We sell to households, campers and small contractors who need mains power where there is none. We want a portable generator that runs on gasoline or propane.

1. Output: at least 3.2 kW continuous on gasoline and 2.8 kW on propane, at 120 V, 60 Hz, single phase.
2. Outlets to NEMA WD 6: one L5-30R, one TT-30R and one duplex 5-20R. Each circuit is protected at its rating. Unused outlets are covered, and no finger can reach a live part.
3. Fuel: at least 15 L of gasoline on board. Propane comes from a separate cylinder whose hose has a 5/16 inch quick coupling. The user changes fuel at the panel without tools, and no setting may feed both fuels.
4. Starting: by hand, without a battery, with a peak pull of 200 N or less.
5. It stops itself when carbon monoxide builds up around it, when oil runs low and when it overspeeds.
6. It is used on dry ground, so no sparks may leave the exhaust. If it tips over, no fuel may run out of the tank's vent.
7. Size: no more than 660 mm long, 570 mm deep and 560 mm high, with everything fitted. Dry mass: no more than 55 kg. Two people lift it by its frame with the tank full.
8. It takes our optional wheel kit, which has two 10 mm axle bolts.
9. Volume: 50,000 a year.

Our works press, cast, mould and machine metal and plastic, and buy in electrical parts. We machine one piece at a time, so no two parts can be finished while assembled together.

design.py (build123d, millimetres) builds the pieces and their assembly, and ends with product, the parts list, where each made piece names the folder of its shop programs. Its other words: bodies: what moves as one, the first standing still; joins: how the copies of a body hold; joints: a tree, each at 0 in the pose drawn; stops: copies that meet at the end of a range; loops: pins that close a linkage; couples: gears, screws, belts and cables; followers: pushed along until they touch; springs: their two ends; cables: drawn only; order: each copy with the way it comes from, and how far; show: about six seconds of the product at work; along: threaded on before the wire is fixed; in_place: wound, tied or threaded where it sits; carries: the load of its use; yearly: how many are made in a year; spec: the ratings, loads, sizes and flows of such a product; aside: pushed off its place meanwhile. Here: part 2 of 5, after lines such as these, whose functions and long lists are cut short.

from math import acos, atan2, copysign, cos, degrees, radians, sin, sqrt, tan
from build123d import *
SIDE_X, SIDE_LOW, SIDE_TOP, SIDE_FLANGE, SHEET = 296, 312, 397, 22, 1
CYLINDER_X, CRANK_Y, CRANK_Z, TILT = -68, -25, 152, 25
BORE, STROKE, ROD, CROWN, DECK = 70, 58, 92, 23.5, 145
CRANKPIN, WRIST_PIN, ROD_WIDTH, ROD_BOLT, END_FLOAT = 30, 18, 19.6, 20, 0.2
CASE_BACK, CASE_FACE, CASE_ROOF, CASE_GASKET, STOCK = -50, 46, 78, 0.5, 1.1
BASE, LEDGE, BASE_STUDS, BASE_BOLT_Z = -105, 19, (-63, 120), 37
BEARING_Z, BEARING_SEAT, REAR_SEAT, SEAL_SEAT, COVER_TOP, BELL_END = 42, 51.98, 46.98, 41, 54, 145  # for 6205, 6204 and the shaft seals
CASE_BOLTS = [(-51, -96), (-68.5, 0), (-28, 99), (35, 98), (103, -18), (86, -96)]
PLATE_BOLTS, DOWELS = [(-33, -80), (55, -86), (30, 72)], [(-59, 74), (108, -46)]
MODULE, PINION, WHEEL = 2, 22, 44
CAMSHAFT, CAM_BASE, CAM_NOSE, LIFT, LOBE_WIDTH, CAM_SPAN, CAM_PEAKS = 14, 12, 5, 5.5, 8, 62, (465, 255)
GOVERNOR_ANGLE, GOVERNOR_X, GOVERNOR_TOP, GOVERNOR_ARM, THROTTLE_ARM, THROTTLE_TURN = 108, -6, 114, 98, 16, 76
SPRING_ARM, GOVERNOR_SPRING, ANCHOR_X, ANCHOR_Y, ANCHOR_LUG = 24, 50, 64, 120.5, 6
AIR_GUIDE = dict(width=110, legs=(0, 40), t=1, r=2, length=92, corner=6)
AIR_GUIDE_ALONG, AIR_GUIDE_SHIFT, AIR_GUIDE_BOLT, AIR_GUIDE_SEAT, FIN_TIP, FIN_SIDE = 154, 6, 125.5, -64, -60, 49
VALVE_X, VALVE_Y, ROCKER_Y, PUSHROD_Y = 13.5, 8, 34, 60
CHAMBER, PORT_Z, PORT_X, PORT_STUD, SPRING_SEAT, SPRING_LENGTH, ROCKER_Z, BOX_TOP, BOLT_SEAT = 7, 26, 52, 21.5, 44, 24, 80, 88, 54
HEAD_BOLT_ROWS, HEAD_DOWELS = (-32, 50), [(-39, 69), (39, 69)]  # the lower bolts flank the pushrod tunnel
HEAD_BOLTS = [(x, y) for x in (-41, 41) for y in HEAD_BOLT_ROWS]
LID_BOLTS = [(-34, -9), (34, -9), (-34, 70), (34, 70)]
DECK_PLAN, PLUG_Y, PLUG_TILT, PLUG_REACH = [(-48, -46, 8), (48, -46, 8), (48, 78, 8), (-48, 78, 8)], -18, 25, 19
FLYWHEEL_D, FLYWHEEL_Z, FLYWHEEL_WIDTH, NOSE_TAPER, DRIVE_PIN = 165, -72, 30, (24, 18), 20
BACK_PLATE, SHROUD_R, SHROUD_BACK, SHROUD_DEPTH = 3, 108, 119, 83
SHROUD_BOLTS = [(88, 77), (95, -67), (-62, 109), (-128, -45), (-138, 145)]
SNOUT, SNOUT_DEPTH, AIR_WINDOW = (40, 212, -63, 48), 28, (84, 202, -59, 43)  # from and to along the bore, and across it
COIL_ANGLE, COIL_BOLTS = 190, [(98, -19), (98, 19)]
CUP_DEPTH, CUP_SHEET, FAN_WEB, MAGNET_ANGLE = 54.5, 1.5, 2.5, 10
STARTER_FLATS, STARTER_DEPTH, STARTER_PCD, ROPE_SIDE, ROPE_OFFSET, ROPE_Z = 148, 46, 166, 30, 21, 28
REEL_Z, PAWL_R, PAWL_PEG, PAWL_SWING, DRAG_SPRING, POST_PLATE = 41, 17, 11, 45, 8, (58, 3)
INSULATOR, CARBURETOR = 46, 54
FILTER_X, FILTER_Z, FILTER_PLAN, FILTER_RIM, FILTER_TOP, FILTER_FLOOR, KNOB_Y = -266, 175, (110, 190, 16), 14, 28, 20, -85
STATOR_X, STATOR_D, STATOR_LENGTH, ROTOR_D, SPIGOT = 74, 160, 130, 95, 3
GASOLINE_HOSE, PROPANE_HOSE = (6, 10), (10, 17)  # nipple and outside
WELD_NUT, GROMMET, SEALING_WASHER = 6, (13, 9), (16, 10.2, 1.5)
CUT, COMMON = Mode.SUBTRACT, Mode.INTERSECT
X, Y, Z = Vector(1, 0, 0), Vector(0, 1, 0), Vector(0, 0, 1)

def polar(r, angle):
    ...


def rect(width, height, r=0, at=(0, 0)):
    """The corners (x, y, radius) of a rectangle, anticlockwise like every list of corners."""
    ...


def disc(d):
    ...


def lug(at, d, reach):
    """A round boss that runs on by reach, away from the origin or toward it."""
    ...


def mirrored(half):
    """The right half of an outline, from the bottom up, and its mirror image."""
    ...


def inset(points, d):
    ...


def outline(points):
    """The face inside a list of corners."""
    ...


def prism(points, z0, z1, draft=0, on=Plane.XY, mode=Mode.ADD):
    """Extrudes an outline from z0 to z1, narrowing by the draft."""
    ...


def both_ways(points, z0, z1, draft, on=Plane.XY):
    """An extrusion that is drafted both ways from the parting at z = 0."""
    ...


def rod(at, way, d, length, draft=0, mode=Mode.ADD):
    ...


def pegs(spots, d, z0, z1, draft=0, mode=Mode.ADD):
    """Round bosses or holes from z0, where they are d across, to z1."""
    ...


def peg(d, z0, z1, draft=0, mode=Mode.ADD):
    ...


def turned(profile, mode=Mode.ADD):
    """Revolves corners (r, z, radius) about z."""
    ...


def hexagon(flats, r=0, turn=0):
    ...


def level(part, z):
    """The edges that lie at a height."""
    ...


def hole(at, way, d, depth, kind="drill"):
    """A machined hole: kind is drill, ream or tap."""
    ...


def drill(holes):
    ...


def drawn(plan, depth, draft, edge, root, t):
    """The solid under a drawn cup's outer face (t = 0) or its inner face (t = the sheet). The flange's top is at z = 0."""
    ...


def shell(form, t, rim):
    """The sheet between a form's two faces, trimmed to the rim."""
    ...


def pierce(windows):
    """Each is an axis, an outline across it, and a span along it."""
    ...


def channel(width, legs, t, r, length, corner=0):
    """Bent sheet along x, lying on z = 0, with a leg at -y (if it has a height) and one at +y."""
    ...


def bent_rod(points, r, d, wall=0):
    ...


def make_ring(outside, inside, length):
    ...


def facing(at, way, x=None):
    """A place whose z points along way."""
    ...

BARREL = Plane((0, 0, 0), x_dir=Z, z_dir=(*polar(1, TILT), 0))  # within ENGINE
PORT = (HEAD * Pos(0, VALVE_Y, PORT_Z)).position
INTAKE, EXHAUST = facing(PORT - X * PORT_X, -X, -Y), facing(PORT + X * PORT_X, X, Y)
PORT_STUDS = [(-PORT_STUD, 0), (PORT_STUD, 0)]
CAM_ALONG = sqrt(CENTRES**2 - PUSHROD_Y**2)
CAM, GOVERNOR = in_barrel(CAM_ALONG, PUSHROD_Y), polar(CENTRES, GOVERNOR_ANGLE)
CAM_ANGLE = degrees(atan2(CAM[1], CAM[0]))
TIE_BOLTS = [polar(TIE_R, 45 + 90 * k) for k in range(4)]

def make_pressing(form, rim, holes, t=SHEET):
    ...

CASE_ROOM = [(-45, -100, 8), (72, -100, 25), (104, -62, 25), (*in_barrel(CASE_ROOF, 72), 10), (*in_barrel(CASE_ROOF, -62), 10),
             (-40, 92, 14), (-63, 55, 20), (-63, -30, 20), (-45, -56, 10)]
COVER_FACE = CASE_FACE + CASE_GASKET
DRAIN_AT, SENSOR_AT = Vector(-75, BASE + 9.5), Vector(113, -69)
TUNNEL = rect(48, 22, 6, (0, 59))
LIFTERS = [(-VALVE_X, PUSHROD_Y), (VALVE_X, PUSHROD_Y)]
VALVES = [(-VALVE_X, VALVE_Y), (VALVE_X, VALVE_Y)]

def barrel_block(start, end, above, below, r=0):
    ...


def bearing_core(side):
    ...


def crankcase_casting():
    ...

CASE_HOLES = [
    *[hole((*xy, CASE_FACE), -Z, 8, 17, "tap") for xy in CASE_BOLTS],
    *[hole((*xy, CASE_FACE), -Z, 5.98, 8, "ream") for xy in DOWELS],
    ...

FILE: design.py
def make_crankcase():
    with BuildPart() as p:
        add(crankcase_casting())
        prism(barrel_block(-130, DECK - 30, -130, 170), CASE_FACE, CASE_FACE + 5, mode=CUT)  # the joint's cutter keeps off the head bolts' bosses
        split(bisect_by=BARREL.offset(DECK), keep=Keep.BOTTOM)
        split(bisect_by=Plane((0, BASE, 0), z_dir=Y))
        peg(BEARING_SEAT, -BEARING_Z, -BEARING_Z - 15, mode=CUT)
        peg(SEAL_SEAT, -BEARING_Z, -65, mode=CUT)
        rod(DRAIN_AT - X, -X, 20, 2, mode=CUT)  # the drain's washer seals here
        drill(CASE_HOLES)
    return p.part


AIR_GUIDE_HOLE = (AIR_GUIDE_BOLT - AIR_GUIDE_ALONG, -AIR_GUIDE_SHIFT)


def make_air_guide():
    """Keeps the air between the fins of barrel and head, and turns it down over the exhaust port."""
    with BuildPart() as p:
        channel(**AIR_GUIDE)
        pegs([AIR_GUIDE_HOLE], 6.6, 0, AIR_GUIDE["t"], mode=CUT)
    return p.part


def make_oil_sensor():
    with BuildPart() as p:
        peg(14, 0, -14)
        peg(10, -14, -34)
        prism(hexagon(19), 0, 8)
        peg(12, 8, 16)
    return p.part


def make_case_gasket():
    with BuildPart() as p:
        prism(inset(CASE_ROOM, -4), 0, CASE_GASKET)
        pegs(CASE_BOLTS, 16, 0, CASE_GASKET)
        pegs(DOWELS, 13, 0, CASE_GASKET)
        prism(inset(CASE_ROOM, 2.5), 0, CASE_GASKET, mode=CUT)
        pegs(CASE_BOLTS, 8.5, 0, CASE_GASKET, mode=CUT)
        pegs(DOWELS, 6.2, 0, CASE_GASKET, mode=CUT)
    return p.part


def cover_casting():
    """Closes the crankcase; its bell carries the stator."""
    foot, end = COVER_FACE - STOCK, BELL_END + STOCK
    with BuildPart() as p:
        prism(inset(CASE_ROOM, -4.2), foot, COVER_TOP, 2)
        pegs(CASE_BOLTS, 18, foot, COVER_TOP, 2)
        pegs(DOWELS, 14, foot, COVER_TOP, 2)
        peg(172, foot, end, 1)
        for at in TIE_BOLTS:
            prism(lug(at, 17, -10), foot, end, 1)
        peg(157.4, end, COVER_TOP, 1, CUT)
        pegs(CASE_BOLTS[1:2], 19.5, COVER_TOP, end, -1, CUT)  # room for the socket
        prism(CASE_ROOM, foot, COVER_TOP - 5, 5, mode=CUT)
        peg(62, COVER_TOP - 4, BEARING_Z, 3)
        peg(62, COVER_TOP, 60, 3)
        peg(52, 60, 65, 3)
        pegs([CAM], 24, COVER_TOP - 4, 40.3, 3)
        prism(lug(CAM, 24, 7), COVER_TOP - 1, 63, 3)
        bearing_core(1)
        pegs([CAM], 13, 40.3, 54, 3, CUT)
    return p.part


COVER_HOLES = [
    *[hole((*xy, COVER_FACE), Z, 8.5, 8) for xy in CASE_BOLTS],
    *[hole((*xy, COVER_FACE), Z, 6.05, 8, "ream") for xy in DOWELS],
    *[hole((*xy, BELL_END + STOCK), -Z, 6, 15, "tap") for xy in TIE_BOLTS],
    hole((*CAM, 40.3), Z, CAMSHAFT, 15, "ream"),
    # The rotor's fan blows out here; no finger passes
    *[hole((*polar(86, angle), z), (*polar(-1, angle), 0), 6, 11) for angle in (*range(-120, -59, 6), *range(-24, 25, 6)) for z in range(80, 108, 9)],
]


def make_case_cover():
    with BuildPart() as p:
        add(cover_casting())
        prism(rect(300, 300), BELL_END, BELL_END + 2, mode=CUT)
        add(Solid.extrude(outline(rect(300, 300)).cut(outline(inset(CASE_ROOM, 3))).face().moved(Pos(0, 0, COVER_FACE)), -2 * Z), mode=CUT)
        peg(BEARING_SEAT, BEARING_Z, BEARING_Z + 15 + END_FLOAT, mode=CUT)
        peg(SEAL_SEAT, BEARING_Z, 65, mode=CUT)
        peg(STATOR_D, BELL_END - SPIGOT, BELL_END, mode=CUT)
        drill(COVER_HOLES)
    return p.part


def make_dipstick():
    with BuildPart() as p:
        peg(16, 0, -12)
        peg(24, 0, 5)
        prism(rect(22, 5, 2), 5, 17)
        prism(rect(6, 2), -12, -58)
    return p.part


# ---------------------------------------------------------------- Engine: crank train and valve gear

WEB_IN, WEB_OUT, GEAR_SEAT, NOSE_END, DRIVE_END, TAPER_START = 10, 28, 29, -121, 105, 70
SEAT_D, JOURNAL, PIN_COLLAR, SHAFT_COLLAR, PIN_PLAY, PIN_FILLET, COUNTERWEIGHT = 30, 25.01, 35.5, 34, 0.05, 2, 47
INDEX_PIN, INDEX_DEPTH = (3, 6), 4.5


def shaft_profile(side, stock=0.0):
    """(r, z) of one end of the crankshaft, from its tip to the web; the stock lies on the two seats."""
    big, small, journal, seat = NOSE_TAPER[0] / 2, NOSE_TAPER[1] / 2, JOURNAL / 2 + stock, SEAT_D / 2 + 0.02 + stock
    tip = [(small, DRIVE_END), (big, TAPER_START)] if side > 0 else [(6, -NOSE_END), (7, -NOSE_END - 1), (7, 100), (small + 0.2, 100), (big, -FLYWHEEL_Z)]
    return [(r, side * z) for r, z in (*tip, (journal, tip[-1][1] - 2), (journal, BEARING_Z), (seat, BEARING_Z), (seat, GEAR_SEAT))]


def crank_webs():
    """The counterweights balance the big end and half of what goes to and fro."""
    r, nose = COUNTERWEIGHT, STROKE / 2 + 19.5
    half_web, slope = [(-r, -r, r), (3, -r, 3), (7, -20.5, 6), (nose, -19.5, 19.5)], tan(radians(3.5))
    with BuildPart() as half:
        prism(half_web + [(x, -y, radius) for x, y, radius in half_web[::-1]], WEB_IN, WEB_OUT)
        for side in (-1, 1):  # draft, and the slope that lightens the pin's side
            for origin, way in (((0, 0, WEB_IN), (0, side * slope, -1)), ((0, 0, WEB_OUT), (0, side * slope, 1)), ((SHAFT_COLLAR / 2 + 1, 0, WEB_OUT), (0.4, side * slope, 1))):
                split(bisect_by=Plane(origin, z_dir=way), keep=Keep.BOTTOM)
        peg(SHAFT_COLLAR, WEB_IN + 4, GEAR_SEAT)
        pegs([(STROKE / 2, 0)], PIN_COLLAR, 0, WEB_IN + 3)
    with BuildPart() as p:
        add([half.part, half.part.mirror(Plane.XY)])
    return p.part


def index_hole(d, angle, z):
    """For a pin that stands in the keyway of a gear or lobe, and so times it."""
    return hole((*polar(d / 2, angle), z), (*polar(-1, angle), 0), INDEX_PIN[0], INDEX_DEPTH)


KEY = (rect(16, 4, 2, (-86, 0)), 7.5)  # outline and the radius of the keyway's floor
CRANK_HOLES = [hole((0, 0, DRIVE_END), -Z, 8, 25, "tap"), index_hole(SEAT_D, CAM_ANGLE - TILT + 180, GEAR_SEAT + 6)]


def make_crankshaft():
    with BuildPart() as p:
        add(crank_webs())
        with Locations((STROKE / 2, 0)):
            turned(rect(10, 2 * WEB_IN, PIN_FILLET, ((CRANKPIN - PIN_PLAY) / 2 + 5, 0)), CUT)
        for side in (-1, 1):
            profile = shaft_profile(side)
            turned([(0, profile[0][1]), *profile, (0, side * GEAR_SEAT)])
        prism(KEY[0], -KEY[1], -14, on=Plane((0, 0, 0), x_dir=Z, z_dir=-X), mode=CUT)
        drill(CRANK_HOLES)
    return p.part


def make_key():
    with BuildPart() as p:
        prism(rect(16, 4, 2), 0, 5)
    return p.part


TIMING_PINION, DRIVE_GEAR, CAM_GEAR = (PINION, 12, SEAT_D, 0, (19, 0)), (WHEEL, 10, SEAT_D, 27), (WHEEL, 10, CAMSHAFT, 27, polar(38.5, -180 / WHEEL))


def index_slot(bore, length, side):
    prism(rect(6, INDEX_PIN[0] + 0.05, 0.5, (side * (round(bore) / 2 - 1), 0)), 0, length, mode=CUT)


def make_gear(teeth, width, bore, windows=0, mark=None):
    """Involute teeth, 20 degrees, with 0.15 of backlash in a pair; a tooth lies on x."""
    pitch = MODULE * teeth / 2
    base, root, tip = pitch * cos(radians(20)), pitch - 1.25 * MODULE, pitch + MODULE

    def flank(r, side):
        lean = acos(min(base / r, 1))
        return polar(r, side * (90 / teeth + degrees(tan(radians(20)) - radians(20) - tan(lean) + lean - 0.04 / pitch)))

    start, step = max(root + 0.3, base), 360 / teeth
    rise = [start, (start + tip) / 2, tip]
    tooth = [Edge.make_line(flank(root, -1), flank(start, -1)), Edge.make_three_point_arc(*[flank(r, -1) for r in rise]),
             Edge.make_line(flank(tip, -1), flank(tip, 1)), Edge.make_three_point_arc(*[flank(r, 1) for r in rise[::-1]]),
             Edge.make_line(flank(start, 1), flank(root, 1)), Edge.make_line(flank(root, 1), Vector(flank(root, -1)).rotate(Axis.Z, step))]
    with BuildPart() as p:
        extrude(Face(Wire([e.rotate(Axis.Z, k * step) for k in range(teeth) for e in tooth])), width, dir=Z)
        peg(bore, 0, width, mode=CUT)
        if windows:  # the radius of six lightening holes
            pegs([polar(windows, 60 * k) for k in range(6)], 16, 0, width, mode=CUT)
        if mark:  # the two timing marks meet at top dead centre
            pegs([mark], 2.5, width - 0.5, width, mode=CUT)
            index_slot(bore, width, -1)
    return p.part


def cam_outline(lift, tip, span):
    """Base circle, two flank arcs and the nose, which points along x."""
    reach, step = CAM_BASE + lift - tip, CAM_BASE - tip
    a = (reach**2 - step**2) / (2 * step - 2 * reach * cos(radians(span)))
    centre, nose = Vector(polar(-a, span)), Vector(reach, 0)
    foot, shoulder = polar(CAM_BASE, span), tuple(nose + (nose - centre).normalized() * tip)[:2]
    with BuildSketch(mode=Mode.PRIVATE) as cam:
        with BuildLine():
            ThreePointArc(foot, (-CAM_BASE, 0), (foot[0], -foot[1]))
            ThreePointArc(shoulder, (CAM_BASE + lift, 0), (shoulder[0], -shoulder[1]))
            mirror(RadiusArc(foot, shoulder, a + CAM_BASE), Plane.XZ)
        make_face()
    return cam.face()


LOBE_BORES, LOBE_Z, RELEASE, RELEASE_ANGLE = (CAMSHAFT, 16), (-19, 11), (0.6, 10, 45), 77


def make_lobe(bore, release=False):
    with BuildPart() as p:
        extrude(cam_outline(LIFT, CAM_NOSE, CAM_SPAN), LOBE_WIDTH, dir=Z)
        if release:
            extrude(cam_outline(*RELEASE).rotate(Axis.Z, RELEASE_ANGLE), LOBE_WIDTH, dir=Z)
        peg(bore, 0, LOBE_WIDTH, mode=CUT)
        index_slot(bore, LOBE_WIDTH, 1)
    return p.part


def make_pin(d, length, chamfer=0.6):
    with BuildPart() as p:
        turned([(0, 0), (d / 2 - chamfer, 0), (d / 2, chamfer), (d / 2, length - chamfer), (d / 2 - chamfer, length), (0, length)])
    return p.part


CAM_GEAR_Z, CAM_GEAR_TURN, LOBE_TURNS = GEAR_SEAT + 1, CAM_ANGLE + 180 + 180 / WHEEL, [TILT + peak / 2 for peak in CAM_PEAKS]
# Journal, intake lobe's seat, collar, exhaust lobe's seat, gear's seat, journal; each is pressed on up to a shoulder
CAM_STEPS = [(CAMSHAFT - 0.04, -42.7, LOBE_Z[0] - 1), (LOBE_BORES[0] + 0.04, LOBE_Z[0] - 1, LOBE_Z[0] + LOBE_WIDTH), (18, LOBE_Z[0] + LOBE_WIDTH, LOBE_Z[1]),
             (LOBE_BORES[1] + 0.04, LOBE_Z[1], CAM_GEAR_Z), (CAMSHAFT + 0.04, CAM_GEAR_Z, 40), (CAMSHAFT - 0.04, 40, 54.3)]
CAM_HOLES = [*[index_hole(d, turn, z + LOBE_WIDTH / 2) for d, turn, z in zip(LOBE_BORES, LOBE_TURNS, LOBE_Z)], index_hole(CAMSHAFT, CAM_GEAR_TURN + 180, CAM_GEAR_Z + 5)]


def make_camshaft():
    with BuildPart() as p:
        for step in CAM_STEPS:
            peg(*step)
        chamfer(level(p, CAM_STEPS[0][1]) + level(p, CAM_STEPS[-1][2]), 0.5)
        drill(CAM_HOLES)
    return p.part


LIFTER_FACE, LIFTER_LENGTH, LIFTER_FOOT, LIFTER_STEM, LIFTER_CUP, PUSHROD, PUSHROD_EDGE = CAM_ALONG + CAM_BASE, 58, 22, 7.96, 5.1, 5, 1
PUSHROD_FOOT = LIFTER_FACE + LIFTER_LENGTH - 6
PUSHROD_LENGTH = round(DECK + ROCKER_Z - PUSHROD_FOOT, 1)


def make_lifter():
    with BuildPart() as p:
        foot, stem, cup = LIFTER_FOOT / 2, LIFTER_STEM / 2, LIFTER_CUP / 2
        turned([(0, 0), (foot, 0), (foot, 3, 0.5), (stem, 4, 1), (stem, LIFTER_LENGTH), (cup, LIFTER_LENGTH), (cup, LIFTER_LENGTH - 6, 0.5), (0, LIFTER_LENGTH - 6)])
    return p.part


def make_pushrod():
    with BuildPart() as p:
        turned([(0, 0), (PUSHROD / 2, 0, PUSHROD_EDGE), (PUSHROD / 2, PUSHROD_LENGTH, PUSHROD_EDGE), (0, PUSHROD_LENGTH)])
    return p.part


def rod_casting(cap):
    """The rod or its cap, with stock in the bores and on the joint."""
    half, ring = ROD_WIDTH / 2, CRANKPIN / 2 + 4.5
    with BuildPart() as p:
        both_ways(disc(2 * ring), -half, half, 2)
        both_ways(rect(29, 2 * ROD_BOLT + 10, 2, (1.3, 0)), -4.7, 4.7, 2)
        if cap:
            both_ways([(-24, -37, 1), (-21, -40, 1), (-1, -23), (-9, -23)], -1.5, 1.5, 2)  # oil dipper
        else:
            both_ways([(14, -13), (ROD, -10.5), (ROD, 10.5), (14, 13)], -4.7, 4.7, 2)
            both_ways(rect(26, 26, 13, (ROD, 0)), -half, half, 2)
            for side in (-1, 1):
                prism([(21, -7, 2), (ROD - 15, -4.5, 2), (ROD - 15, 4.5, 2), (21, 7, 2)], 4.7 * side, 2 * side, 10, mode=CUT)
                pegs([(ROD, 0)], WRIST_PIN - 0.6, half * side, 0, 2, CUT)
        for side in (-1, 1):
            peg(CRANKPIN - 0.6, half * side, 0, 2, CUT)
            peg(CRANKPIN + 2 * PIN_FILLET, half * side, (half - 3) * side, 45, CUT)  # clears the pin's fillet
        way = 1 if cap else -1
        prism([(way * 0.7, 0), (way * 0.3, 12), (way * 30, 12), (way * 30, -12), (way * 0.3, -12)], -50, 50, on=Plane.XZ, mode=CUT)
    return p.part


ROD_SHANK, CAP_GRIP = (5.5, 17), 13.2  # the bolts' ground shanks locate the cap on the rod
ROD_HOLES = [*[hole((0, y, 0), X, d, depth, kind) for y in (-ROD_BOLT, ROD_BOLT) for d, depth, kind in ((ROD_SHANK[0], 5, "ream"), (5, 18.5, "tap"))],
             hole((ROD, 0, ROD_WIDTH / 2), -Z, WRIST_PIN + 0.02, ROD_WIDTH + 1, "ream"), hole((ROD + 13, 0, 0), -X, 3, 5)]  # the 3 mm holes let the splashed oil in
CAP_HOLES = [*[hole((0, y, 0), -X, ROD_SHANK[0], CAP_GRIP + 1, "ream") for y in (-ROD_BOLT, ROD_BOLT)], hole(polar(CRANKPIN / 2 + 4.5, 200), polar(-1, 200), 3, 5.5)]


def make_rod_bolt():
    with BuildPart() as p:
        add(make_socket_screw(5, 28))
        peg(ROD_SHANK[0] - 0.01, 0, -ROD_SHANK[1])
    return p.part


def make_rod(cap=False):
    with BuildPart() as p:
        add(rod_casting(cap))
        split(bisect_by=Plane.YZ, keep=Keep.BOTTOM if cap else Keep.TOP)
        peg(CRANKPIN, -ROD_WIDTH, ROD_WIDTH, mode=CUT)
        drill(CAP_HOLES if cap else ROD_HOLES)
    return p.part


SKIRT_END, SKIRT_TOP, SKIRT_D, LAND_D = -16, 9.5, (BORE - 0.16, BORE - 0.24), BORE - 0.5
GROOVES, GROOVE_D = [(19, 1.5), (15.5, 1.5), (10.5, 2.5)], 63.6  # height and width: two compression rings and the oil ring
OIL_DRAINS = [hole((*polar(GROOVE_D / 2, side * angle), GROOVES[2][0] + GROOVES[2][1] / 2), (*polar(-1, side * angle), 0), 2, 5.5) for side in (-1, 1) for angle in (60, 90, 120)]
PIN_LENGTH, PIN_BORE, CLIP_GROOVE = 56, 12, (19, 1.1)  # for DIN 472 circlips

def piston_casting():
    with BuildPart() as room:
        turned([(0, SKIRT_END), (31.5, SKIRT_END), (31, 0, 10), (27.5, 8, 5), (27.2, CROWN - 5.5, 4), (0, CROWN - 5.5)])
        for side in (-1, 1):
            prism(rect(30, 26, 5, (side * 25.2, 0)), CROWN - 4, -13, 2, mode=CUT)
    with BuildPart() as p:
        peg(BORE + 2.4, SKIRT_END, CROWN + STOCK, 1)
        add(room.part, mode=CUT)
    return p.part


def make_piston():
    with BuildPart() as p:
        add(piston_casting())
        turned([(0, SKIRT_END), (SKIRT_D[0] / 2, SKIRT_END), (SKIRT_D[1] / 2, SKIRT_TOP), (LAND_D / 2, SKIRT_TOP + 1), (LAND_D / 2, CROWN), (0, CROWN)], COMMON)
        for z, width in GROOVES:
            turned(rect(BORE - GROOVE_D, width, at=(BORE / 2, z + width / 2)), CUT)
        drill(OIL_DRAINS)
        rod((-BORE / 2, 0, 0), X, WRIST_PIN, BORE, mode=CUT)
        for side in (-1, 1):
            rod((side * (PIN_LENGTH / 2 + 0.1), 0, 0), X * side, *CLIP_GROOVE, mode=CUT)
    return p.part


def make_split_ring(outside, inside, length, gap):
    with BuildPart() as p:
        add(make_ring(outside, inside, length))
        prism(rect(outside, gap, at=(outside / 2, 0)), 0, length, mode=CUT)
    return p.part


PLUG = facing((0, PLUG_Y, CHAMBER), (0, -sin(radians(PLUG_TILT)), cos(radians(PLUG_TILT))), X) * Pos(0, 0, PLUG_REACH)
BOX, BOX_ROOM, HEAD_FLOOR, VALVE_THROAT = rect(62, 88, 9, (0, 33)), rect(54, 79, 5, (0, 33.5)), 13, 20
HEAD_FINS, PLUG_SEAT = range(19, 44, 8), 20


def port_core(side):
    with BuildPart() as p:
        rod((-PORT_X - STOCK, VALVE_Y, PORT_Z), X, 19, PORT_X + STOCK - VALVE_X + 4, 2)
    return p.part.rotate(Axis((0, VALVE_Y, 0), Z), 90 + 90 * side)


def plug_well():
    with BuildPart() as p:
        prism(rect(32, 70, 5, (0, -46)), BOLT_SEAT, 5, 1)
        split(bisect_by=Plane(PLUG).offset(STOCK))
        prism(rect(32, 42, 2, (0, -59)), BOLT_SEAT, HEAD_FLOOR - 2, 1)
    return p.part


def across(y0, y1, z0, z1, reach):
    """A bar or fin of the head; it runs the way that the fan blows."""
    both_ways(rect(y1 - y0, z1 - z0, at=((y0 + y1) / 2, (z0 + z1) / 2)), -reach, reach, 1, Plane.YZ)


def head_casting():
    """The air passes between the fins on the plug's side, and through the gap between the ports and the pushrods."""
    top, low, high = BOX_TOP + STOCK, -4, BOLT_SEAT + 4
    with BuildPart() as p:
        across(FIN_TIP, 79, low, HEAD_FLOOR - 1, FIN_SIDE)
        across(FIN_TIP, 79, BOLT_SEAT - 5, high, FIN_SIDE)
        for z in HEAD_FINS:
            for y0, y1 in ((FIN_TIP, 0), (HEAD_BOLT_ROWS[1], 79)):
                across(y0, y1, z - 2.2, z + 2.2, FIN_SIDE)
        for y in HEAD_BOLT_ROWS:
            across(y - 8.5, y + 8.5, 0, high, FIN_SIDE)
        across(-12, 27, low, high, PORT_X + STOCK)  # ports
        across(20, 50, SPRING_SEAT - 4.5, high, 31)
        across(20, 50, 23.5, 28, FIN_SIDE - 1)  # a fin in the gap
        across(43, 78, 0, high, 37)  # pushrod tunnel, whose thick sides feed the cover bolts' bosses
        across(-30, 0, 0, HEAD_FINS[1] + 4, 20)  # plug
        prism(rect(200, 200), -STOCK, BOLT_SEAT, mode=COMMON)
        add(plug_well(), mode=CUT)
        prism(BOX, BOLT_SEAT, top, 1)
        for x, y in LID_BOLTS:
            prism(rect(23, 14, 5, (x - copysign(4.5, x), y)), BOLT_SEAT, top, 1)
        prism(BOX_ROOM, top, SPRING_SEAT, 1, mode=CUT)
        prism(rect(50, 24, 5, (0, 59)), SPRING_SEAT, HEAD_FLOOR, 1, mode=CUT)
        pegs(VALVES, 14.2, SPRING_SEAT, SPRING_SEAT + 6, 3)
        add([port_core(side) for side in (-1, 1)], mode=CUT)
        turned([(0, -STOCK), (33.6, -STOCK), (32.6, CHAMBER, 3), (0, CHAMBER)], CUT)
        pegs(VALVES, VALVE_THROAT - 2 * STOCK, CHAMBER, PORT_Z - 6, 2, CUT)
        prism(rect(13, 16, 3, (0, 61.5)), HEAD_FLOOR, -STOCK, 3, mode=CUT)  # oil return
    return p.part


def port_stud(side, offset):
    return side * PORT_X, VALVE_Y + offset * sin(radians(TILT)), PORT_Z + offset * cos(radians(TILT))


THROAT_END = PORT_Z + 2
VALVE_HOLES = [h for xy in VALVES for h in (hole((*xy, CHAMBER), Z, VALVE_THROAT, THROAT_END - CHAMBER), hole((*xy, SPRING_SEAT + 6), -Z, 10, 20, "ream"))]
HEAD_HOLES = [
    *[hole((*xy, 0), Z, 8.5, BOLT_SEAT + 1) for xy in HEAD_BOLTS],
    *[hole((*xy, 0), Z, 6.05, 7.5, "ream") for xy in HEAD_DOWELS],
    *[hole((*xy, 0), Z, 5.2, HEAD_FLOOR + 1) for xy in LIFTERS],
    *[hole((*xy, BOX_TOP), -Z, 6, 12, "tap") for xy in LID_BOLTS],
    *[hole(port_stud(side, offset), X * -side, 6, 12, "tap") for side in (-1, 1) for offset in (-PORT_STUD, PORT_STUD)],
    hole((-31, ROCKER_Y, ROCKER_Z), X, 8, 63, "ream"),
    hole(PLUG.position, -Plane(PLUG).z_dir, 14, PLUG_REACH + 3, "tap"),
]
SEAT, SEAT_RING, SEAT_FIT, LEAD_IN = 23.4, (25, 5), 0.09, (0.25, 1)


def make_head():
    with BuildPart() as p:
        add(head_casting())
        prism(rect(2 * PORT_X, 200), 0, BOX_TOP, mode=COMMON)
        with Locations(PLUG):
            peg(PLUG_SEAT, 0, 8, mode=CUT)
        drill(VALVE_HOLES + HEAD_HOLES)
        pegs(VALVES, SEAT_RING[0], CHAMBER, CHAMBER + SEAT_RING[1], mode=CUT)
    return p.part


def led_in(d, start, end):
    """(r, z) of the outside of a ring that is pressed in with its start first."""
    return [(d / 2 - LEAD_IN[0], start), (d / 2, start + copysign(LEAD_IN[1], end - start)), (d / 2, end)]


def make_valve_seat():
    """Propane would pound a seat of bare aluminium in."""
    with BuildPart() as p:
        turned([*led_in(SEAT_RING[0] + SEAT_FIT, SEAT_RING[1], 0), (VALVE_THROAT / 2, 0), (VALVE_THROAT / 2, SEAT_RING[1])])
        peg(SEAT, 0, 3, 45, CUT)
    return p.part


GASKET_SHEET, BEAD = 0.5, 0.5
GASKET_BORE = BORE + 1
GASKET_HOLES = [((0, 0), GASKET_BORE), *[(xy, 8.5) for xy in HEAD_BOLTS], *[(xy, 6.2) for xy in HEAD_DOWELS]]


def head_gasket_form(t):
    with BuildPart() as beads:
        for window in (disc(GASKET_BORE), TUNNEL):
            prism(inset(window, -5), -t, BEAD - t, 71)
            prism(inset(window, -1), -t, BEAD - t, -71, mode=CUT)
    with BuildPart() as p:
        prism(rect(300, 300), -t, -20)
        add(beads.part)
    return p.part


def make_head_gasket():
    """All the bolts' force goes through two beads, round the bore and the tunnel. They are drawn as crushed, and without their rubber film."""
    with BuildPart() as p:
        add(make_pressing(head_gasket_form, DECK_PLAN, GASKET_HOLES, GASKET_SHEET))
        prism(TUNNEL, -1, 1, mode=CUT)
    return p.part


RETAINER_Z, VALVE_TIP, VALVE_GUIDE, STEM = SPRING_SEAT + SPRING_LENGTH, ROCKER_Z - 4, (10.04, 5.5, 22), 2.73
# (r, z) from the spring's top: the retainer's cone, and the stem's groove, into which it wedges two collets
CONE, STEM_GROOVE = [(4, -2), (4.7, 2.5)], [(STEM, -0.2), (2.2, 0.3), (2.2, 1.3), (STEM, 1.8)]


def make_valve_guide():
    outside, bore, length = VALVE_GUIDE
    with BuildPart() as p:
        turned([*led_in(outside, 0, length), (bore / 2, length), (bore / 2, 0)])
    return p.part


def make_valve():
    with BuildPart() as p:
        turned([(0, CHAMBER - 1.5), (12, CHAMBER - 1.5), (12, CHAMBER - 0.3), (10, CHAMBER + 1.7), (STEM, CHAMBER + 4, 4),
                *[(r, RETAINER_Z + z) for r, z in STEM_GROOVE], (STEM, VALVE_TIP), (0, VALVE_TIP)])
    return p.part


def make_collet():
    with BuildPart() as p:
        turned([*CONE, (STEM, CONE[1][1]), *STEM_GROOVE[::-1], (STEM, CONE[0][1])])
        split(bisect_by=Plane.YZ.offset(0.5))
    return p.part


def make_stem_seal():
    with BuildPart() as p:
        turned([(4.7, -3), (6.25, -3), (6.25, 1.2), (4, 3), (2.7, 3), (2.7, 0), (4.7, 0)])
    return p.part


RETAINER = [(7, -3), (7, 0), (9.5, 0), (9.5, 2.5), *CONE[::-1]]


def make_retainer():
    with BuildPart() as p:
        turned([*RETAINER, (CONE[0][0], RETAINER[0][1])])
    return p.part


ROCKER_ARM = PUSHROD_Y - ROCKER_Y
ROCKER_PAD = (ROCKER_ARM + 0.7, 4)
ROCKER_HOLES, ROCKER_BORE = [hole((-ROCKER_ARM, 6, 0), -Y, 5, 9, "tap")], (8.05, -13, 13)


ROCKER_SHAFT, SHAFT_CLIP, SHAFT_GROOVE = (8.02, 66), 30.7, (6, 0.8)  # for DIN 6799 clips


def make_rocker_shaft():
    d, length = ROCKER_SHAFT
    with BuildPart() as p:
        peg(d, -length / 2, length / 2)
        for side in (-1, 1):
            turned(rect(d - SHAFT_GROOVE[0], SHAFT_GROOVE[1], at=(d / 2, side * (SHAFT_CLIP + SHAFT_GROOVE[1] / 2))), CUT)
    return p.part


def rocker_blank():
    with BuildPart() as p:
        prism([(-31, -1, 1), (ROCKER_PAD[0], 1), (ROCKER_PAD[0], 7), (0, 9, 20), (-18, 6, 5), (-31, 6, 1)], -5, 5)
        pegs([ROCKER_PAD], 10, -5, 5)  # rolls on the pushrod's flat end
        peg(17, -5, 5)
        peg(13, -13, 13)
        peg(7.8, -13, 13, mode=CUT)
    return p.part


def make_rocker():
    with BuildPart() as p:
        add(rocker_blank())
        peg(*ROCKER_BORE, mode=CUT)
        drill(ROCKER_HOLES)
    return p.part


LID_RIM, LID_DEPTH = rect(82, 94, 7, (0, 30.5)), 16
BREATHER, RUBBER_GASKET = (-8, 22), 1.2  # the bolts squeeze such a gasket to 1
LID_HOLES = [*[(xy, 6.6) for xy in LID_BOLTS], (BREATHER, 10)]


def lid_form(t):
    """The dome stands inside the head's rim, so that the flat flange covers all of it."""
    return drawn(rect(49, 74, 12, (0, 33.5)), LID_DEPTH, 4, 4, 2.5, t)


def make_lid_gasket():
    with BuildPart() as p:
        prism(LID_RIM, 0, RUBBER_GASKET)
        prism(BOX_ROOM, 0, RUBBER_GASKET, mode=CUT)
        pegs(LID_BOLTS, 6.4, 0, RUBBER_GASKET, mode=CUT)
    return p.part


def make_breather():
    """Lets the crankcase breathe out only."""
    with BuildPart() as p:
        turned([(2.5, -4), (4.8, -4), (5.8, -SHEET), (5, -SHEET), (5, 0), (8, 0), (8, 3, 1), (4, 3), (4, 13), (2.5, 13)])
    return p.part


def make_spark_plug():
    with BuildPart() as p:
        peg(14, 0, -PLUG_REACH)
        peg(3, -PLUG_REACH, -PLUG_REACH - 2.5)
        peg(19, 0, 8)
        prism(hexagon(20.8), 8, 16)
        peg(11, 16, 45)
        peg(6, 45, 54)
    return p.part


# ---------------------------------------------------------------- Engine: governor, carburetor and air filter

GOVERNOR_GEAR_Z, GOVERNOR_LEG, LINK_BEND, LINK, LINK_EYE = -40, GOVERNOR[1], 3, 1.6, (1.8, 1.5)
ARM_TOP = GOVERNOR_TOP + 8
GOVERNOR_PATH = [(GOVERNOR_X, ARM_TOP + 1, 0), (GOVERNOR_X, GOVERNOR_LEG, 0), (GOVERNOR_X - 21, GOVERNOR_LEG, 0)]
GOVERNOR_STOP = 86.6  # a cross pin and a washer under the case's roof keep the shaft from rising
GOVERNOR_BEND, GOVERNOR_ROD, GOVERNOR_HOLE = 9, 6, [hole((GOVERNOR_X - 3, GOVERNOR_STOP, 0), X, 2, 7)]


def make_governor_gear():
    """With its flyweight carrier."""
    with BuildPart() as p:
        add(make_gear(PINION, 10, 6.1))
        with PolarLocations(11, 2):
            prism(rect(8, 12, 2), 10, 25)
    return p.part


def make_governor_sleeve():
    """The flyweights push it against the shaft's leg."""
    with BuildPart() as p:
        turned([(3.05, 0), (6.8, 0), (6.8, 2), (4.5, 2), (4.5, 22, 1), (0, 22), (0, 18), (3.05, 18)])
    return p.part


def make_governor_shaft():
    """."""
    with BuildPart() as p:
        add(bent_rod(GOVERNOR_PATH, GOVERNOR_BEND, GOVERNOR_ROD))
        drill(GOVERNOR_HOLE)
    return p.part


PINCH = Vector(-9, 5, 4)
ARM_HOLES = [hole(PINCH, -Y, 4.3, 2 * PINCH.Y + 1)]


def arm_blank():
    with BuildPart() as p:
        prism([(0, -5), (GOVERNOR_ARM + 4, -5, 4), (GOVERNOR_ARM + 4, 5, 4), (0, 5)], 5, 8)
        peg(12, 0, 8)
        prism(rect(14, 2 * PINCH.Y, 1, (-7, 0)), 0, 8)
        peg(GOVERNOR_ROD + 0.03, 0, 8, mode=CUT)
        prism(rect(15, 1.5, at=(-7.5, 0)), 0, 8, mode=CUT)
        prism(rect(18, 12, at=(GOVERNOR_ARM, 0)), 5, 8 - LINK_EYE[1], mode=CUT)  # thin enough to thread the link
        pegs([(SPRING_ARM, 0), (GOVERNOR_ARM, 0)], LINK_EYE[0], 5, 8, mode=CUT)
    return p.part


def make_governor_arm():
    """Pinched on with the throttle wide open and the shaft turned against the closed flyweights."""
    with BuildPart() as p:
        add(arm_blank())
        drill(ARM_HOLES)
    return p.part


def make_speed_screw():
    """The governor spring hooks in its eye; its two nuts set 60 Hz."""
    with BuildPart() as p:
        peg(4, 1, -25)
        rod((0, -1, 4.5), Y, 9, 2)
        rod((0, -1, 4.5), Y, 4.5, 2, mode=CUT)
    return p.part


CARB = INTAKE * Pos(0, 0, INSULATOR + 2)
LEVER_TOP = CRANK_Z + ARM_TOP
THROTTLE_AT, CHOKE_AT = (CARB * Pos(0, 0, 12)).position, (CARB * Pos(0, 0, CARBURETOR - 12)).position
ARM_PIN = Vector(CYLINDER_X - GOVERNOR_ARM, CRANK_Y + GOVERNOR_X, LEVER_TOP)
THROTTLE_PIN = Vector(THROTTLE_AT.X, THROTTLE_AT.Y, LEVER_TOP) + Vector(polar(THROTTLE_ARM, THROTTLE_TURN / 2))
LINK_LENGTH = (THROTTLE_PIN - ARM_PIN).length
LINK_PATH = [(-7, 0, -4), (0, 0, -4), (0, 0, 2.5), (LINK_LENGTH, 0, 2.5), (LINK_LENGTH, 0, -4), (LINK_LENGTH + 7, 0, -4)]
LOZENGE = [(-40, 0, 7), (0, -19, 14), (40, 0, 7), (0, 19, 14)]


def make_port_flange(thickness, bore):
    with BuildPart() as p:
        prism(LOZENGE, 0, thickness)
        peg(bore, 0, thickness, mode=CUT)
        pegs(PORT_STUDS, 6.4, 0, thickness, mode=CUT)
    return p.part


def duct(z0, z1):
    """The port and its two stud sleeves."""
    peg(28, z0, z1, 0.7)
    pegs(PORT_STUDS, 13, z0, z1, 0.7)
    prism(rect(2 * PORT_STUD, 4), z0, z1, 0.7)


def duct_bores(z0, z1, studs):
    peg(20, z0, z1, 0.6, CUT)
    pegs(PORT_STUDS, studs, z0, z1, 0.6, CUT)


def make_insulator():
    with BuildPart() as p:
        duct(0, INSULATOR)
        duct_bores(0, INSULATOR, 7.4)
    return p.part


def make_carburetor():
    middle = CARBURETOR / 2
    with BuildPart() as p:
        for z in (0, CARBURETOR - 6):
            prism(LOZENGE, z, z + 6)
        peg(28, 0, CARBURETOR)
        for y, d, length in ((0, 26, 30), (-28, 50, 6), (-34, 48, 15), (-49, 44, 19), (-68, 30, 5), (-73, 22, 35)):  # float bowl and solenoid
            rod((0, y, middle), -Y, d, length)
        rod((0, -95, middle), X, 10, 34)
        for z, height in ((12, LEVER_TOP - PORT.Z - 3), (CARBURETOR - 12, 24)):
            rod((0, 0, z), Y, 14, height)
        rod((0, 8, middle), X + Y, PROPANE_HOSE[0], 30)  # propane inlet
        rod((0, -20, middle + 8), (30, 0, 9), GASOLINE_HOSE[0], 32)  # gasoline inlet
        peg(19, 0, CARBURETOR, mode=CUT)
        pegs(PORT_STUDS, 6.4, 0, CARBURETOR, mode=CUT)
        for z in (12, CARBURETOR - 12):
            rod((0, -12, z), Y, 6.1, 80, mode=CUT)
    return p.part


def butterfly(top):
    peg(6, -12, top)
    rod((0, -0.5, 0), Y, 18, 1)


def make_throttle():
    top = LEVER_TOP - PORT.Z
    with BuildPart() as p:
        butterfly(top)
        peg(10, top - 3, top)
        with Locations(Rot(0, 0, THROTTLE_TURN / 2)):
            prism(rect(THROTTLE_ARM + 10, 10, 4, (THROTTLE_ARM / 2 - 1, 0)), top - LINK_EYE[1], top)
        pegs([polar(THROTTLE_ARM, THROTTLE_TURN / 2)], LINK_EYE[0], top - 3, top, mode=CUT)
    return p.part


def make_choke():
    with BuildPart() as p:
        butterfly(28)
        prism([(6, 24), (6, 31, 2), (-3, 31), (-13, 62, 3), (-36, 62, 2), (-36, 53, 1), (-30, 53), (-30, 56), (-19, 56), (-10, 24)], -4.5, 4.5, on=Plane.XZ)
    return p.part


FILTER = facing((FILTER_X, PORT.Y, FILTER_Z), -X, -Y)
FILTER_PORT, FILTER_WALL, HOOKS = PORT.Z - FILTER_Z, 2.2, (-23, 23)
FILTER_DUCT = CARB.position.X - CARBURETOR - 1 - FILTER_X
BASE_PLAN = rect(FILTER_PLAN[0], FILTER_PLAN[1] - 2.6, FILTER_PLAN[2], (0, -1.3))
BASE_TOP = FILTER_PLAN[1] / 2 - 2.6
FILTER_HOSES = [((20, 80), GASOLINE_HOSE[1]), ((36, 80), 11)]  # tank vent and breather
FILTER_COLLAR = (8, 6.4, FILTER_DUCT - FILTER_FLOOR + FILTER_WALL)  # the nuts clamp through these


def filter_base_body(t):
    with BuildPart() as p:
        prism(inset(BASE_PLAN, t), 0, FILTER_FLOOR - t, 1.5)
        prism(inset(rect(104, 44, 13, (0, -70)), t), 0, FILTER_FLOOR + 13 - t, 1.5)
    return p.part


def make_filter_base():
    """z runs from its rim to the carburetor."""
    with BuildPart() as p:
        add(filter_base_body(0))
        with Locations(*[(0, y) for y in (-79, -70, -61, -52)]):
            prism(rect(110, 2.4), 0, FILTER_FLOOR + 12, 0.7)  # ribs
        add(filter_base_body(FILTER_WALL), mode=CUT)
        with Locations((0, FILTER_PORT)):
            duct(FILTER_FLOOR - 1, FILTER_DUCT)
            duct_bores(FILTER_FLOOR - FILTER_WALL, FILTER_DUCT, 8.7)
        for xy, d in FILTER_HOSES:
            pegs([xy], d - 0.5, FILTER_FLOOR - FILTER_WALL, FILTER_FLOOR, mode=CUT)  # grips its hose
        with Locations(*[(0, y) for y in (-35, 5, 72)]):
            prism(rect(70, 1.7), FILTER_FLOOR - 1, 8.5, 0.7)  # carry the element
        with Locations(*[(x, BASE_TOP + 0.7) for x in HOOKS]):
            prism(rect(10, 3.4), 0, 2.5)
        pegs([(0, KNOB_Y)], 12.5, FILTER_FLOOR + 12, 0, 0.7)
        prism(rect(1.6, 6, at=(0, KNOB_Y - 6.5)), FILTER_FLOOR + 12, 0, 0.5)
        pegs([(0, KNOB_Y)], 7, 0, 9, mode=CUT)
        pegs([(0, KNOB_Y)], 6.6, 9, 14, 1, CUT)
        pegs([(0, KNOB_Y)], 8, FILTER_FLOOR + 13, 16, 1, CUT)
    return p.part


def make_element():
    """Oiled polyester foam, wall to wall; the ribs squeeze it from 12 to 8.5."""
    with BuildPart() as p:
        prism(inset(BASE_PLAN, 1), 0, 12)
        pegs([(0, KNOB_Y)], 11, 0, 12, mode=CUT)
    return p.part


def filter_cover_body(t):
    plan = rect(*FILTER_PLAN)
    with BuildPart() as ridge:
        prism(inset(mirrored([(50, -96), (29, -66, 12), (21, -44, 16), (21, 44, 16), (29, 66, 12), (50, 96)]), 0.6 * t), FILTER_TOP - t, 9, -28)
        prism(inset([(-90, 0), (90, 0), (90, FILTER_RIM), (67, FILTER_TOP, 12), (-67, FILTER_TOP, 12), (-90, FILTER_RIM)], t), -60, 60, on=Plane.YZ, mode=COMMON)
        prism(inset(plan, 5 + t / 2), 0, FILTER_TOP, 1, mode=COMMON)
    with BuildPart() as ribs:
        with GridLocations(1, 30, 1, 3):
            prism(inset(rect(100, 11, 4), t), FILTER_RIM - 3, FILTER_TOP - 3 - t, 11)
        prism(inset(mirrored([(50, 0), (50, FILTER_RIM + 2), (32, FILTER_TOP - 3.5, 12)]), t), -60, 60, on=Plane.XZ, mode=COMMON)
    with BuildPart() as p:
        prism(inset(plan, t), 0, FILTER_RIM - t, 1.5)
        fillet(level(p, FILTER_RIM - t), 4.5 - t)
        add([ridge.part, ribs.part])
        pegs([(0, KNOB_Y)], 29 + 2 * t, FILTER_RIM + 1 - t, FILTER_TOP + 1, -3, CUT)
    return p.part


def filter_windows():
    """Where the base's hooks come through the cover's visor."""
    with BuildPart() as p:
        with Locations(*[(x, BASE_TOP + 2) for x in HOOKS]):
            prism(rect(11, 6), 0.2, -2.8)
    return p.part

def make_filter_cover():
    top = FILTER_PLAN[1] / 2
    with BuildPart() as p:
        add(filter_cover_body(0))
        add(filter_cover_body(FILTER_WALL), mode=CUT)
        prism(rect(70, FILTER_WALL, at=(0, top - FILTER_WALL / 2)), 0, -6, 1)
        add(filter_windows(), mode=CUT)
        with Locations(*[(0, y) for y in (-48, 48)]):
            prism(rect(2, 24), FILTER_TOP - 1, 0, 0.7)  # press the element
        pegs([(0, KNOB_Y)], 12, FILTER_RIM, 0, 1)
        pegs([(0, KNOB_Y)], 7, 0, FILTER_RIM + 1, 1, CUT)
        with GridLocations(52, 1, 2, 1):
            prism(rect(26, 9, at=(0, -top)), 0, 8, 2, mode=CUT)  # air inlets
    return p.part


def make_thumb_screw():
    with BuildPart() as p:
        turned([(0, -24), (3, -24), (3, 0), (14, 0), (14, 5, 2), (0, 6)])
        prism(rect(27, 6, 2.5), 4, 15, 8)
    return p.part


# ---------------------------------------------------------------- Engine: flywheel, fan cover and pull starter

MAGNET_FLOOR, KEYWAY = FLYWHEEL_D / 2 - 9, (13, 4.05)
MAGNET = Rot(0, 0, MAGNET_ANGLE) * Pos(MAGNET_FLOOR, 0, FLYWHEEL_WIDTH / 2) * Rot(0, 91.3, 0)
FLYWHEEL_HOLES = [hole((0, DRIVE_PIN, FLYWHEEL_WIDTH), -Z, 5, 9.5),
                  hole(MAGNET.position, -Plane(MAGNET).z_dir, 5, 11, "tap"),
                  *[hole((*polar(73.5, MAGNET_ANGLE + angle), FLYWHEEL_WIDTH), -Z, 10, 21) for angle in (172, 188)]]  # these balance the magnet's pocket


def flywheel_casting():
    """."""
    r, top = FLYWHEEL_D / 2, FLYWHEEL_WIDTH + 2
    with BuildPart() as p:
        turned([(0, -2), (22, -2), (23, 21, 5), (64, 21, 5), (65, -2), (r + 2, -2), (r + 2.8, top), (0, top)])
        with Locations(Rot(0, 0, MAGNET_ANGLE)):
            prism(rect(30, 30, 3, (MAGNET_FLOOR + 15.39, 0)), top, -2, -1.3, mode=CUT)
    return p.part


def make_flywheel():
    """."""
    with BuildPart() as p:
        add(flywheel_casting())
        turned([(NOSE_TAPER[0] / 2, 0), (FLYWHEEL_D / 2, 0), (FLYWHEEL_D / 2, FLYWHEEL_WIDTH), (NOSE_TAPER[1] / 2, FLYWHEEL_WIDTH)], COMMON)
        prism(rect(*KEYWAY, at=(KEYWAY[0] / 2, 0)), 0, FLYWHEEL_WIDTH, mode=CUT)
        drill(FLYWHEEL_HOLES)
    return p.part


def make_magnet():
    """Its face lies in the flywheel's rim and z is radial."""
    with BuildPart() as p:
        prism(rect(23, 22, 2), 0, 10)
        with Locations(MAGNET.inverse()):
            peg(FLYWHEEL_D, 0, FLYWHEEL_WIDTH, mode=COMMON)
        peg(5.5, 0, 10, mode=CUT)
        peg(10, 4, 10, mode=CUT)
    return p.part


def make_fan():
    """."""
    with BuildPart() as p:
        peg(176, 0, FAN_WEB)
        with PolarLocations(67, 18):
            with Locations(Rot(0, 0, 25)):
                prism(rect(40, 2.2), FAN_WEB, 26, 0.7)
        peg(28.3, 0, FAN_WEB, mode=CUT)  # round the steel washer that the nut clamps through
        pegs([(0, DRIVE_PIN)], 5.6, 0, FAN_WEB, mode=CUT)
    return p.part


CUP_TURN = 5
CUP_WINDOWS = [("X", rect(22, 10, 2, (0, 8.5)), (-40, 40)), ("Y", rect(10, 22, 2, (8.5, 0)), (-40, 40))]
CUP_HOLES = [((0, 0), 14.5), (polar(DRIVE_PIN, -90 - CUP_TURN), 5.6)]


def cup_form(t):
    return drawn(disc(68), CUP_DEPTH + 9, 1, 6, 5, t).moved(Pos(0, 0, -9))


def make_starter_cup():
    """The pawls catch in its windows."""
    with BuildPart() as p:
        shell(cup_form, CUP_SHEET, outline(disc(80)))
        split(bisect_by=Plane.XY)
        for at, d in CUP_HOLES:
            pegs([at], d, 0, CUP_DEPTH, mode=CUT)
        pierce(CUP_WINDOWS)
    return p.part


SHROUD_PLAN = [(*polar(SHROUD_R / cos(radians(55)), -55), SHROUD_R), (*polar(SHROUD_R / cos(radians(49)), 49), SHROUD_R), (-SHROUD_BACK, 92, 26), (-SHROUD_BACK, -72, 26)]
STARTER_HOLES = [polar(STARTER_PCD / 2, 30 + 60 * k) for k in range(6)]
SHROUD_HOLES = [*[(xy, 6.6) for xy in SHROUD_BOLTS], *[(xy, 8.7) for xy in STARTER_HOLES[::2]], ((0, 0), 136), ((-94, 69), 7)]
SNOUT_PLAN, WINDOW_PLAN = [[(-x, y, r) for x, y, r in barrel_block(*sizes, radius)][::-1] for sizes, radius in ((SNOUT, 22), (AIR_WINDOW, 14))]
INSULATOR_HOLE = [(x + CRANK_Y - PORT.Y, y + PORT.Z - CRANK_Z, r) for x, y, r in inset(LOZENGE, 0.5)]
COIL, CLIP_HOLE = Rot(0, 0, COIL_ANGLE), ("Y", rect(6, 4, 2, (66, 8)), (SHROUD_R - 8, SHROUD_R))
LEAD = Pos(25 * tan(radians(2)) - SHROUD_BACK, -25, 25) * Rot(0, -88, 0)


def shroud_rim():
    return outline(inset(SHROUD_PLAN, -7)).fuse(outline(inset(SNOUT_PLAN, -7)), *[outline(rect(17, 17, 8.5, xy)) for xy in SHROUD_BOLTS]).clean().face()


def shroud_form(t):
    """Its shallow snout leads the air along the barrel to the head."""
    with BuildPart() as p:
        add(drawn(SHROUD_PLAN, SHROUD_DEPTH, 2, 10, 3.5, t))
        add(drawn(SNOUT_PLAN, SNOUT_DEPTH, 2, 6, 3.5, t))
    return p.part


def make_fan_cover():
    with BuildPart() as p:
        shell(shroud_form, SHEET, shroud_rim())
        for at, d in SHROUD_HOLES:
            pegs([at], d, -SHEET, SHROUD_DEPTH, mode=CUT)
        prism(INSULATOR_HOLE, 0, SNOUT_DEPTH, mode=CUT)
        pierce([CLIP_HOLE])
        with Locations(LEAD):
            peg(GROMMET[0], -3, 1, mode=CUT)
    return p.part


def make_grommet(wall):
    """."""
    r, bore = GROMMET[0] / 2, GROMMET[1] / 2
    with BuildPart() as p:
        turned([(bore, -wall - 2), (r, -wall - 2), (r + 0.8, -wall), (r, -wall), (r, 0), (r + 2.5, 0), (r + 2.5, 2, 1), (bore, 2)])
    return p.part


def make_back_plate():
    """."""
    with BuildPart() as p:
        extrude(shroud_rim(), BACK_PLATE, dir=Z)
        peg(73, 0, BACK_PLATE, mode=CUT)
        pegs([*[(-x, y) for x, y in PLATE_BOLTS], *SHROUD_BOLTS], 6.6, 0, BACK_PLATE, mode=CUT)
        with Locations(COIL):
            pegs(COIL_BOLTS, 6.6, 0, BACK_PLATE, mode=CUT)
        prism(WINDOW_PLAN, 0, BACK_PLATE, mode=CUT)  # cooling air to the fins of barrel and head
    return p.part


COIL_TOP = 34


def make_coil():
    """Its poles stand 0.4 off the flywheel."""
    with BuildPart() as p:
        prism(rect(26, 50, 2, (92, 0)), COIL_TOP - 10, COIL_TOP)
        prism(rect(20, 24, 3, (99, 0)), COIL_TOP - 17, COIL_TOP + 7)
        pegs(COIL_BOLTS, 11, WELD_NUT, COIL_TOP)
        peg(FLYWHEEL_D + 0.8, 0, 60, mode=CUT)
        pegs(COIL_BOLTS, 6.4, 0, COIL_TOP, mode=CUT)
    return p.part


STARTER_DRAFT, STARTER_DISC = 6, 1.5
STARTER_VENTS = [*[((k - 1.5) * 10.4, 58.5) for k in range(4)], *[((k - 1) * 10.4, 49.5) for k in range(3)]]
STARTER_SLOT, STARTER_VENT, STARTER_HOLE, ROPE_HOLE = (18, 5.6), 7, 6.6, 12
GUIDE = Rot(0, 0, ROPE_SIDE) * Pos(STARTER_FLATS / 2 - ROPE_Z * tan(radians(STARTER_DRAFT)), ROPE_OFFSET, ROPE_Z) * Rot(0, 90 - STARTER_DRAFT, 0)
GUIDE_LENGTH, GUIDE_SHANK = 9, ROPE_HOLE - 0.3


def starter_slot(side, offset, z):
    x, y, _ = Vector(STARTER_FLATS / 2 - z * tan(radians(STARTER_DRAFT)), offset).rotate(Axis.Z, side)
    length, width = STARTER_SLOT
    if side % 90:
        return "X", rect(length * cos(radians(30)), width, width / 2, (y, z)), (x - 9, x + 9)
    return "Y", rect(width, length, width / 2, (z, x)), (y - 5, y + 5)


STARTER_SLOTS = [starter_slot(side, offset, z) for side in range(30, 360, 60) for offset in (-22, 22) for z in (13, 23, 33) if (side, offset) != (ROPE_SIDE, 22)]


def starter_rim():
    return outline(disc(STARTER_PCD + 8)).fuse(*[outline(rect(20, 20, 10, xy)) for xy in STARTER_HOLES]).clean().face()


def starter_form(t):
    top = STARTER_DEPTH - t
    with BuildPart() as dents:
        with PolarLocations(0, 6):
            prism(inset(mirrored([(11.5, 38, 6), (37, 82, 6)]), -1 - 0.4 * t), top + 1, top - 2.5, 45)
        turned([(0, top - STARTER_DISC), (33 + 0.3 * t, top - STARTER_DISC, 3 + t), (37.5 + 0.3 * t, top + 1), (0, top + 1)])
        pegs([polar(STARTER_FLATS / 2 + 9, 30 + 60 * k) for k in range(6)], 25 + 2 * t, 4, top, -1)  # room for the spanner
    with BuildPart() as p:
        add(drawn(hexagon(STARTER_FLATS, 22), STARTER_DEPTH, STARTER_DRAFT, 5, 2.5, t))
        add(dents.part, mode=CUT)
    return p.part


def make_starter_housing():
    with BuildPart() as p:
        shell(starter_form, SHEET, starter_rim())
        pegs(STARTER_HOLES, STARTER_HOLE, -SHEET, 1, mode=CUT)
        with PolarLocations(0, 6):
            pegs(STARTER_VENTS, STARTER_VENT, STARTER_DEPTH - 6, STARTER_DEPTH, mode=CUT)
        pierce(STARTER_SLOTS)
        with Locations(GUIDE):
            peg(ROPE_HOLE, -3, 1, mode=CUT)
    return p.part


def make_rope_guide():
    with BuildPart() as p:
        turned([(3.5, -4), (GUIDE_SHANK / 2 - 0.4, -4), (GUIDE_SHANK / 2, -3), (GUIDE_SHANK / 2, 0), (9.5, 0), (9.4, 2.5), (7.5, 3), (6.5, GUIDE_LENGTH), (3.7, GUIDE_LENGTH)])
    return p.part


HANDLE_TOP = 30


def make_handle():
    with BuildPart() as p:
        prism(rect(68, 17, 4), HANDLE_TOP, 17, 6)
        fillet(level(p, 17), 2.5)
        peg(14, 18, 0, 4)
        prism(rect(62, 11, 2), HANDLE_TOP, 20, 6, mode=CUT)
        peg(8, 20, 4, 3, CUT)  # the knot lies here
        peg(4.5, 4, 0, 2, CUT)
    return p.part


POST_FOOT, HUB_END = REEL_Z - STARTER_DEPTH + STARTER_DISC + SHEET + POST_PLATE[1], 33
POST_END = HUB_END + 1.5 + DRAG_SPRING
POST = [(0, POST_FOOT), (9, POST_FOOT), (9, 9.7), (7, 9.7), (7, HUB_END), (5, HUB_END), (5, POST_END), (0, POST_END)]
POST_SLOT, POST_HOLES = (1.2, 7.5), [hole((0, 0, POST_END), -Z, 6, 12, "tap")]


def make_post_plate():
    """Spreads the rope's pull into the housing."""
    with BuildPart() as p:
        peg(POST_PLATE[0], 0, POST_PLATE[1])
    return p.part


def make_post():
    """The rewind spring hooks in its slot."""
    with BuildPart() as p:
        turned(POST)
        prism(rect(20, POST_SLOT[0]), POST_FOOT, POST_SLOT[1], mode=CUT)
        drill(POST_HOLES)
    return p.part


PAWLS, PAWL_Z, REEL_D, DRUM_D, GROOVE, KNOT = [(PAWL_R, 0), (-PAWL_R, 0)], 25, 124, 65, (9.5, 16.5), (0, 36.5)
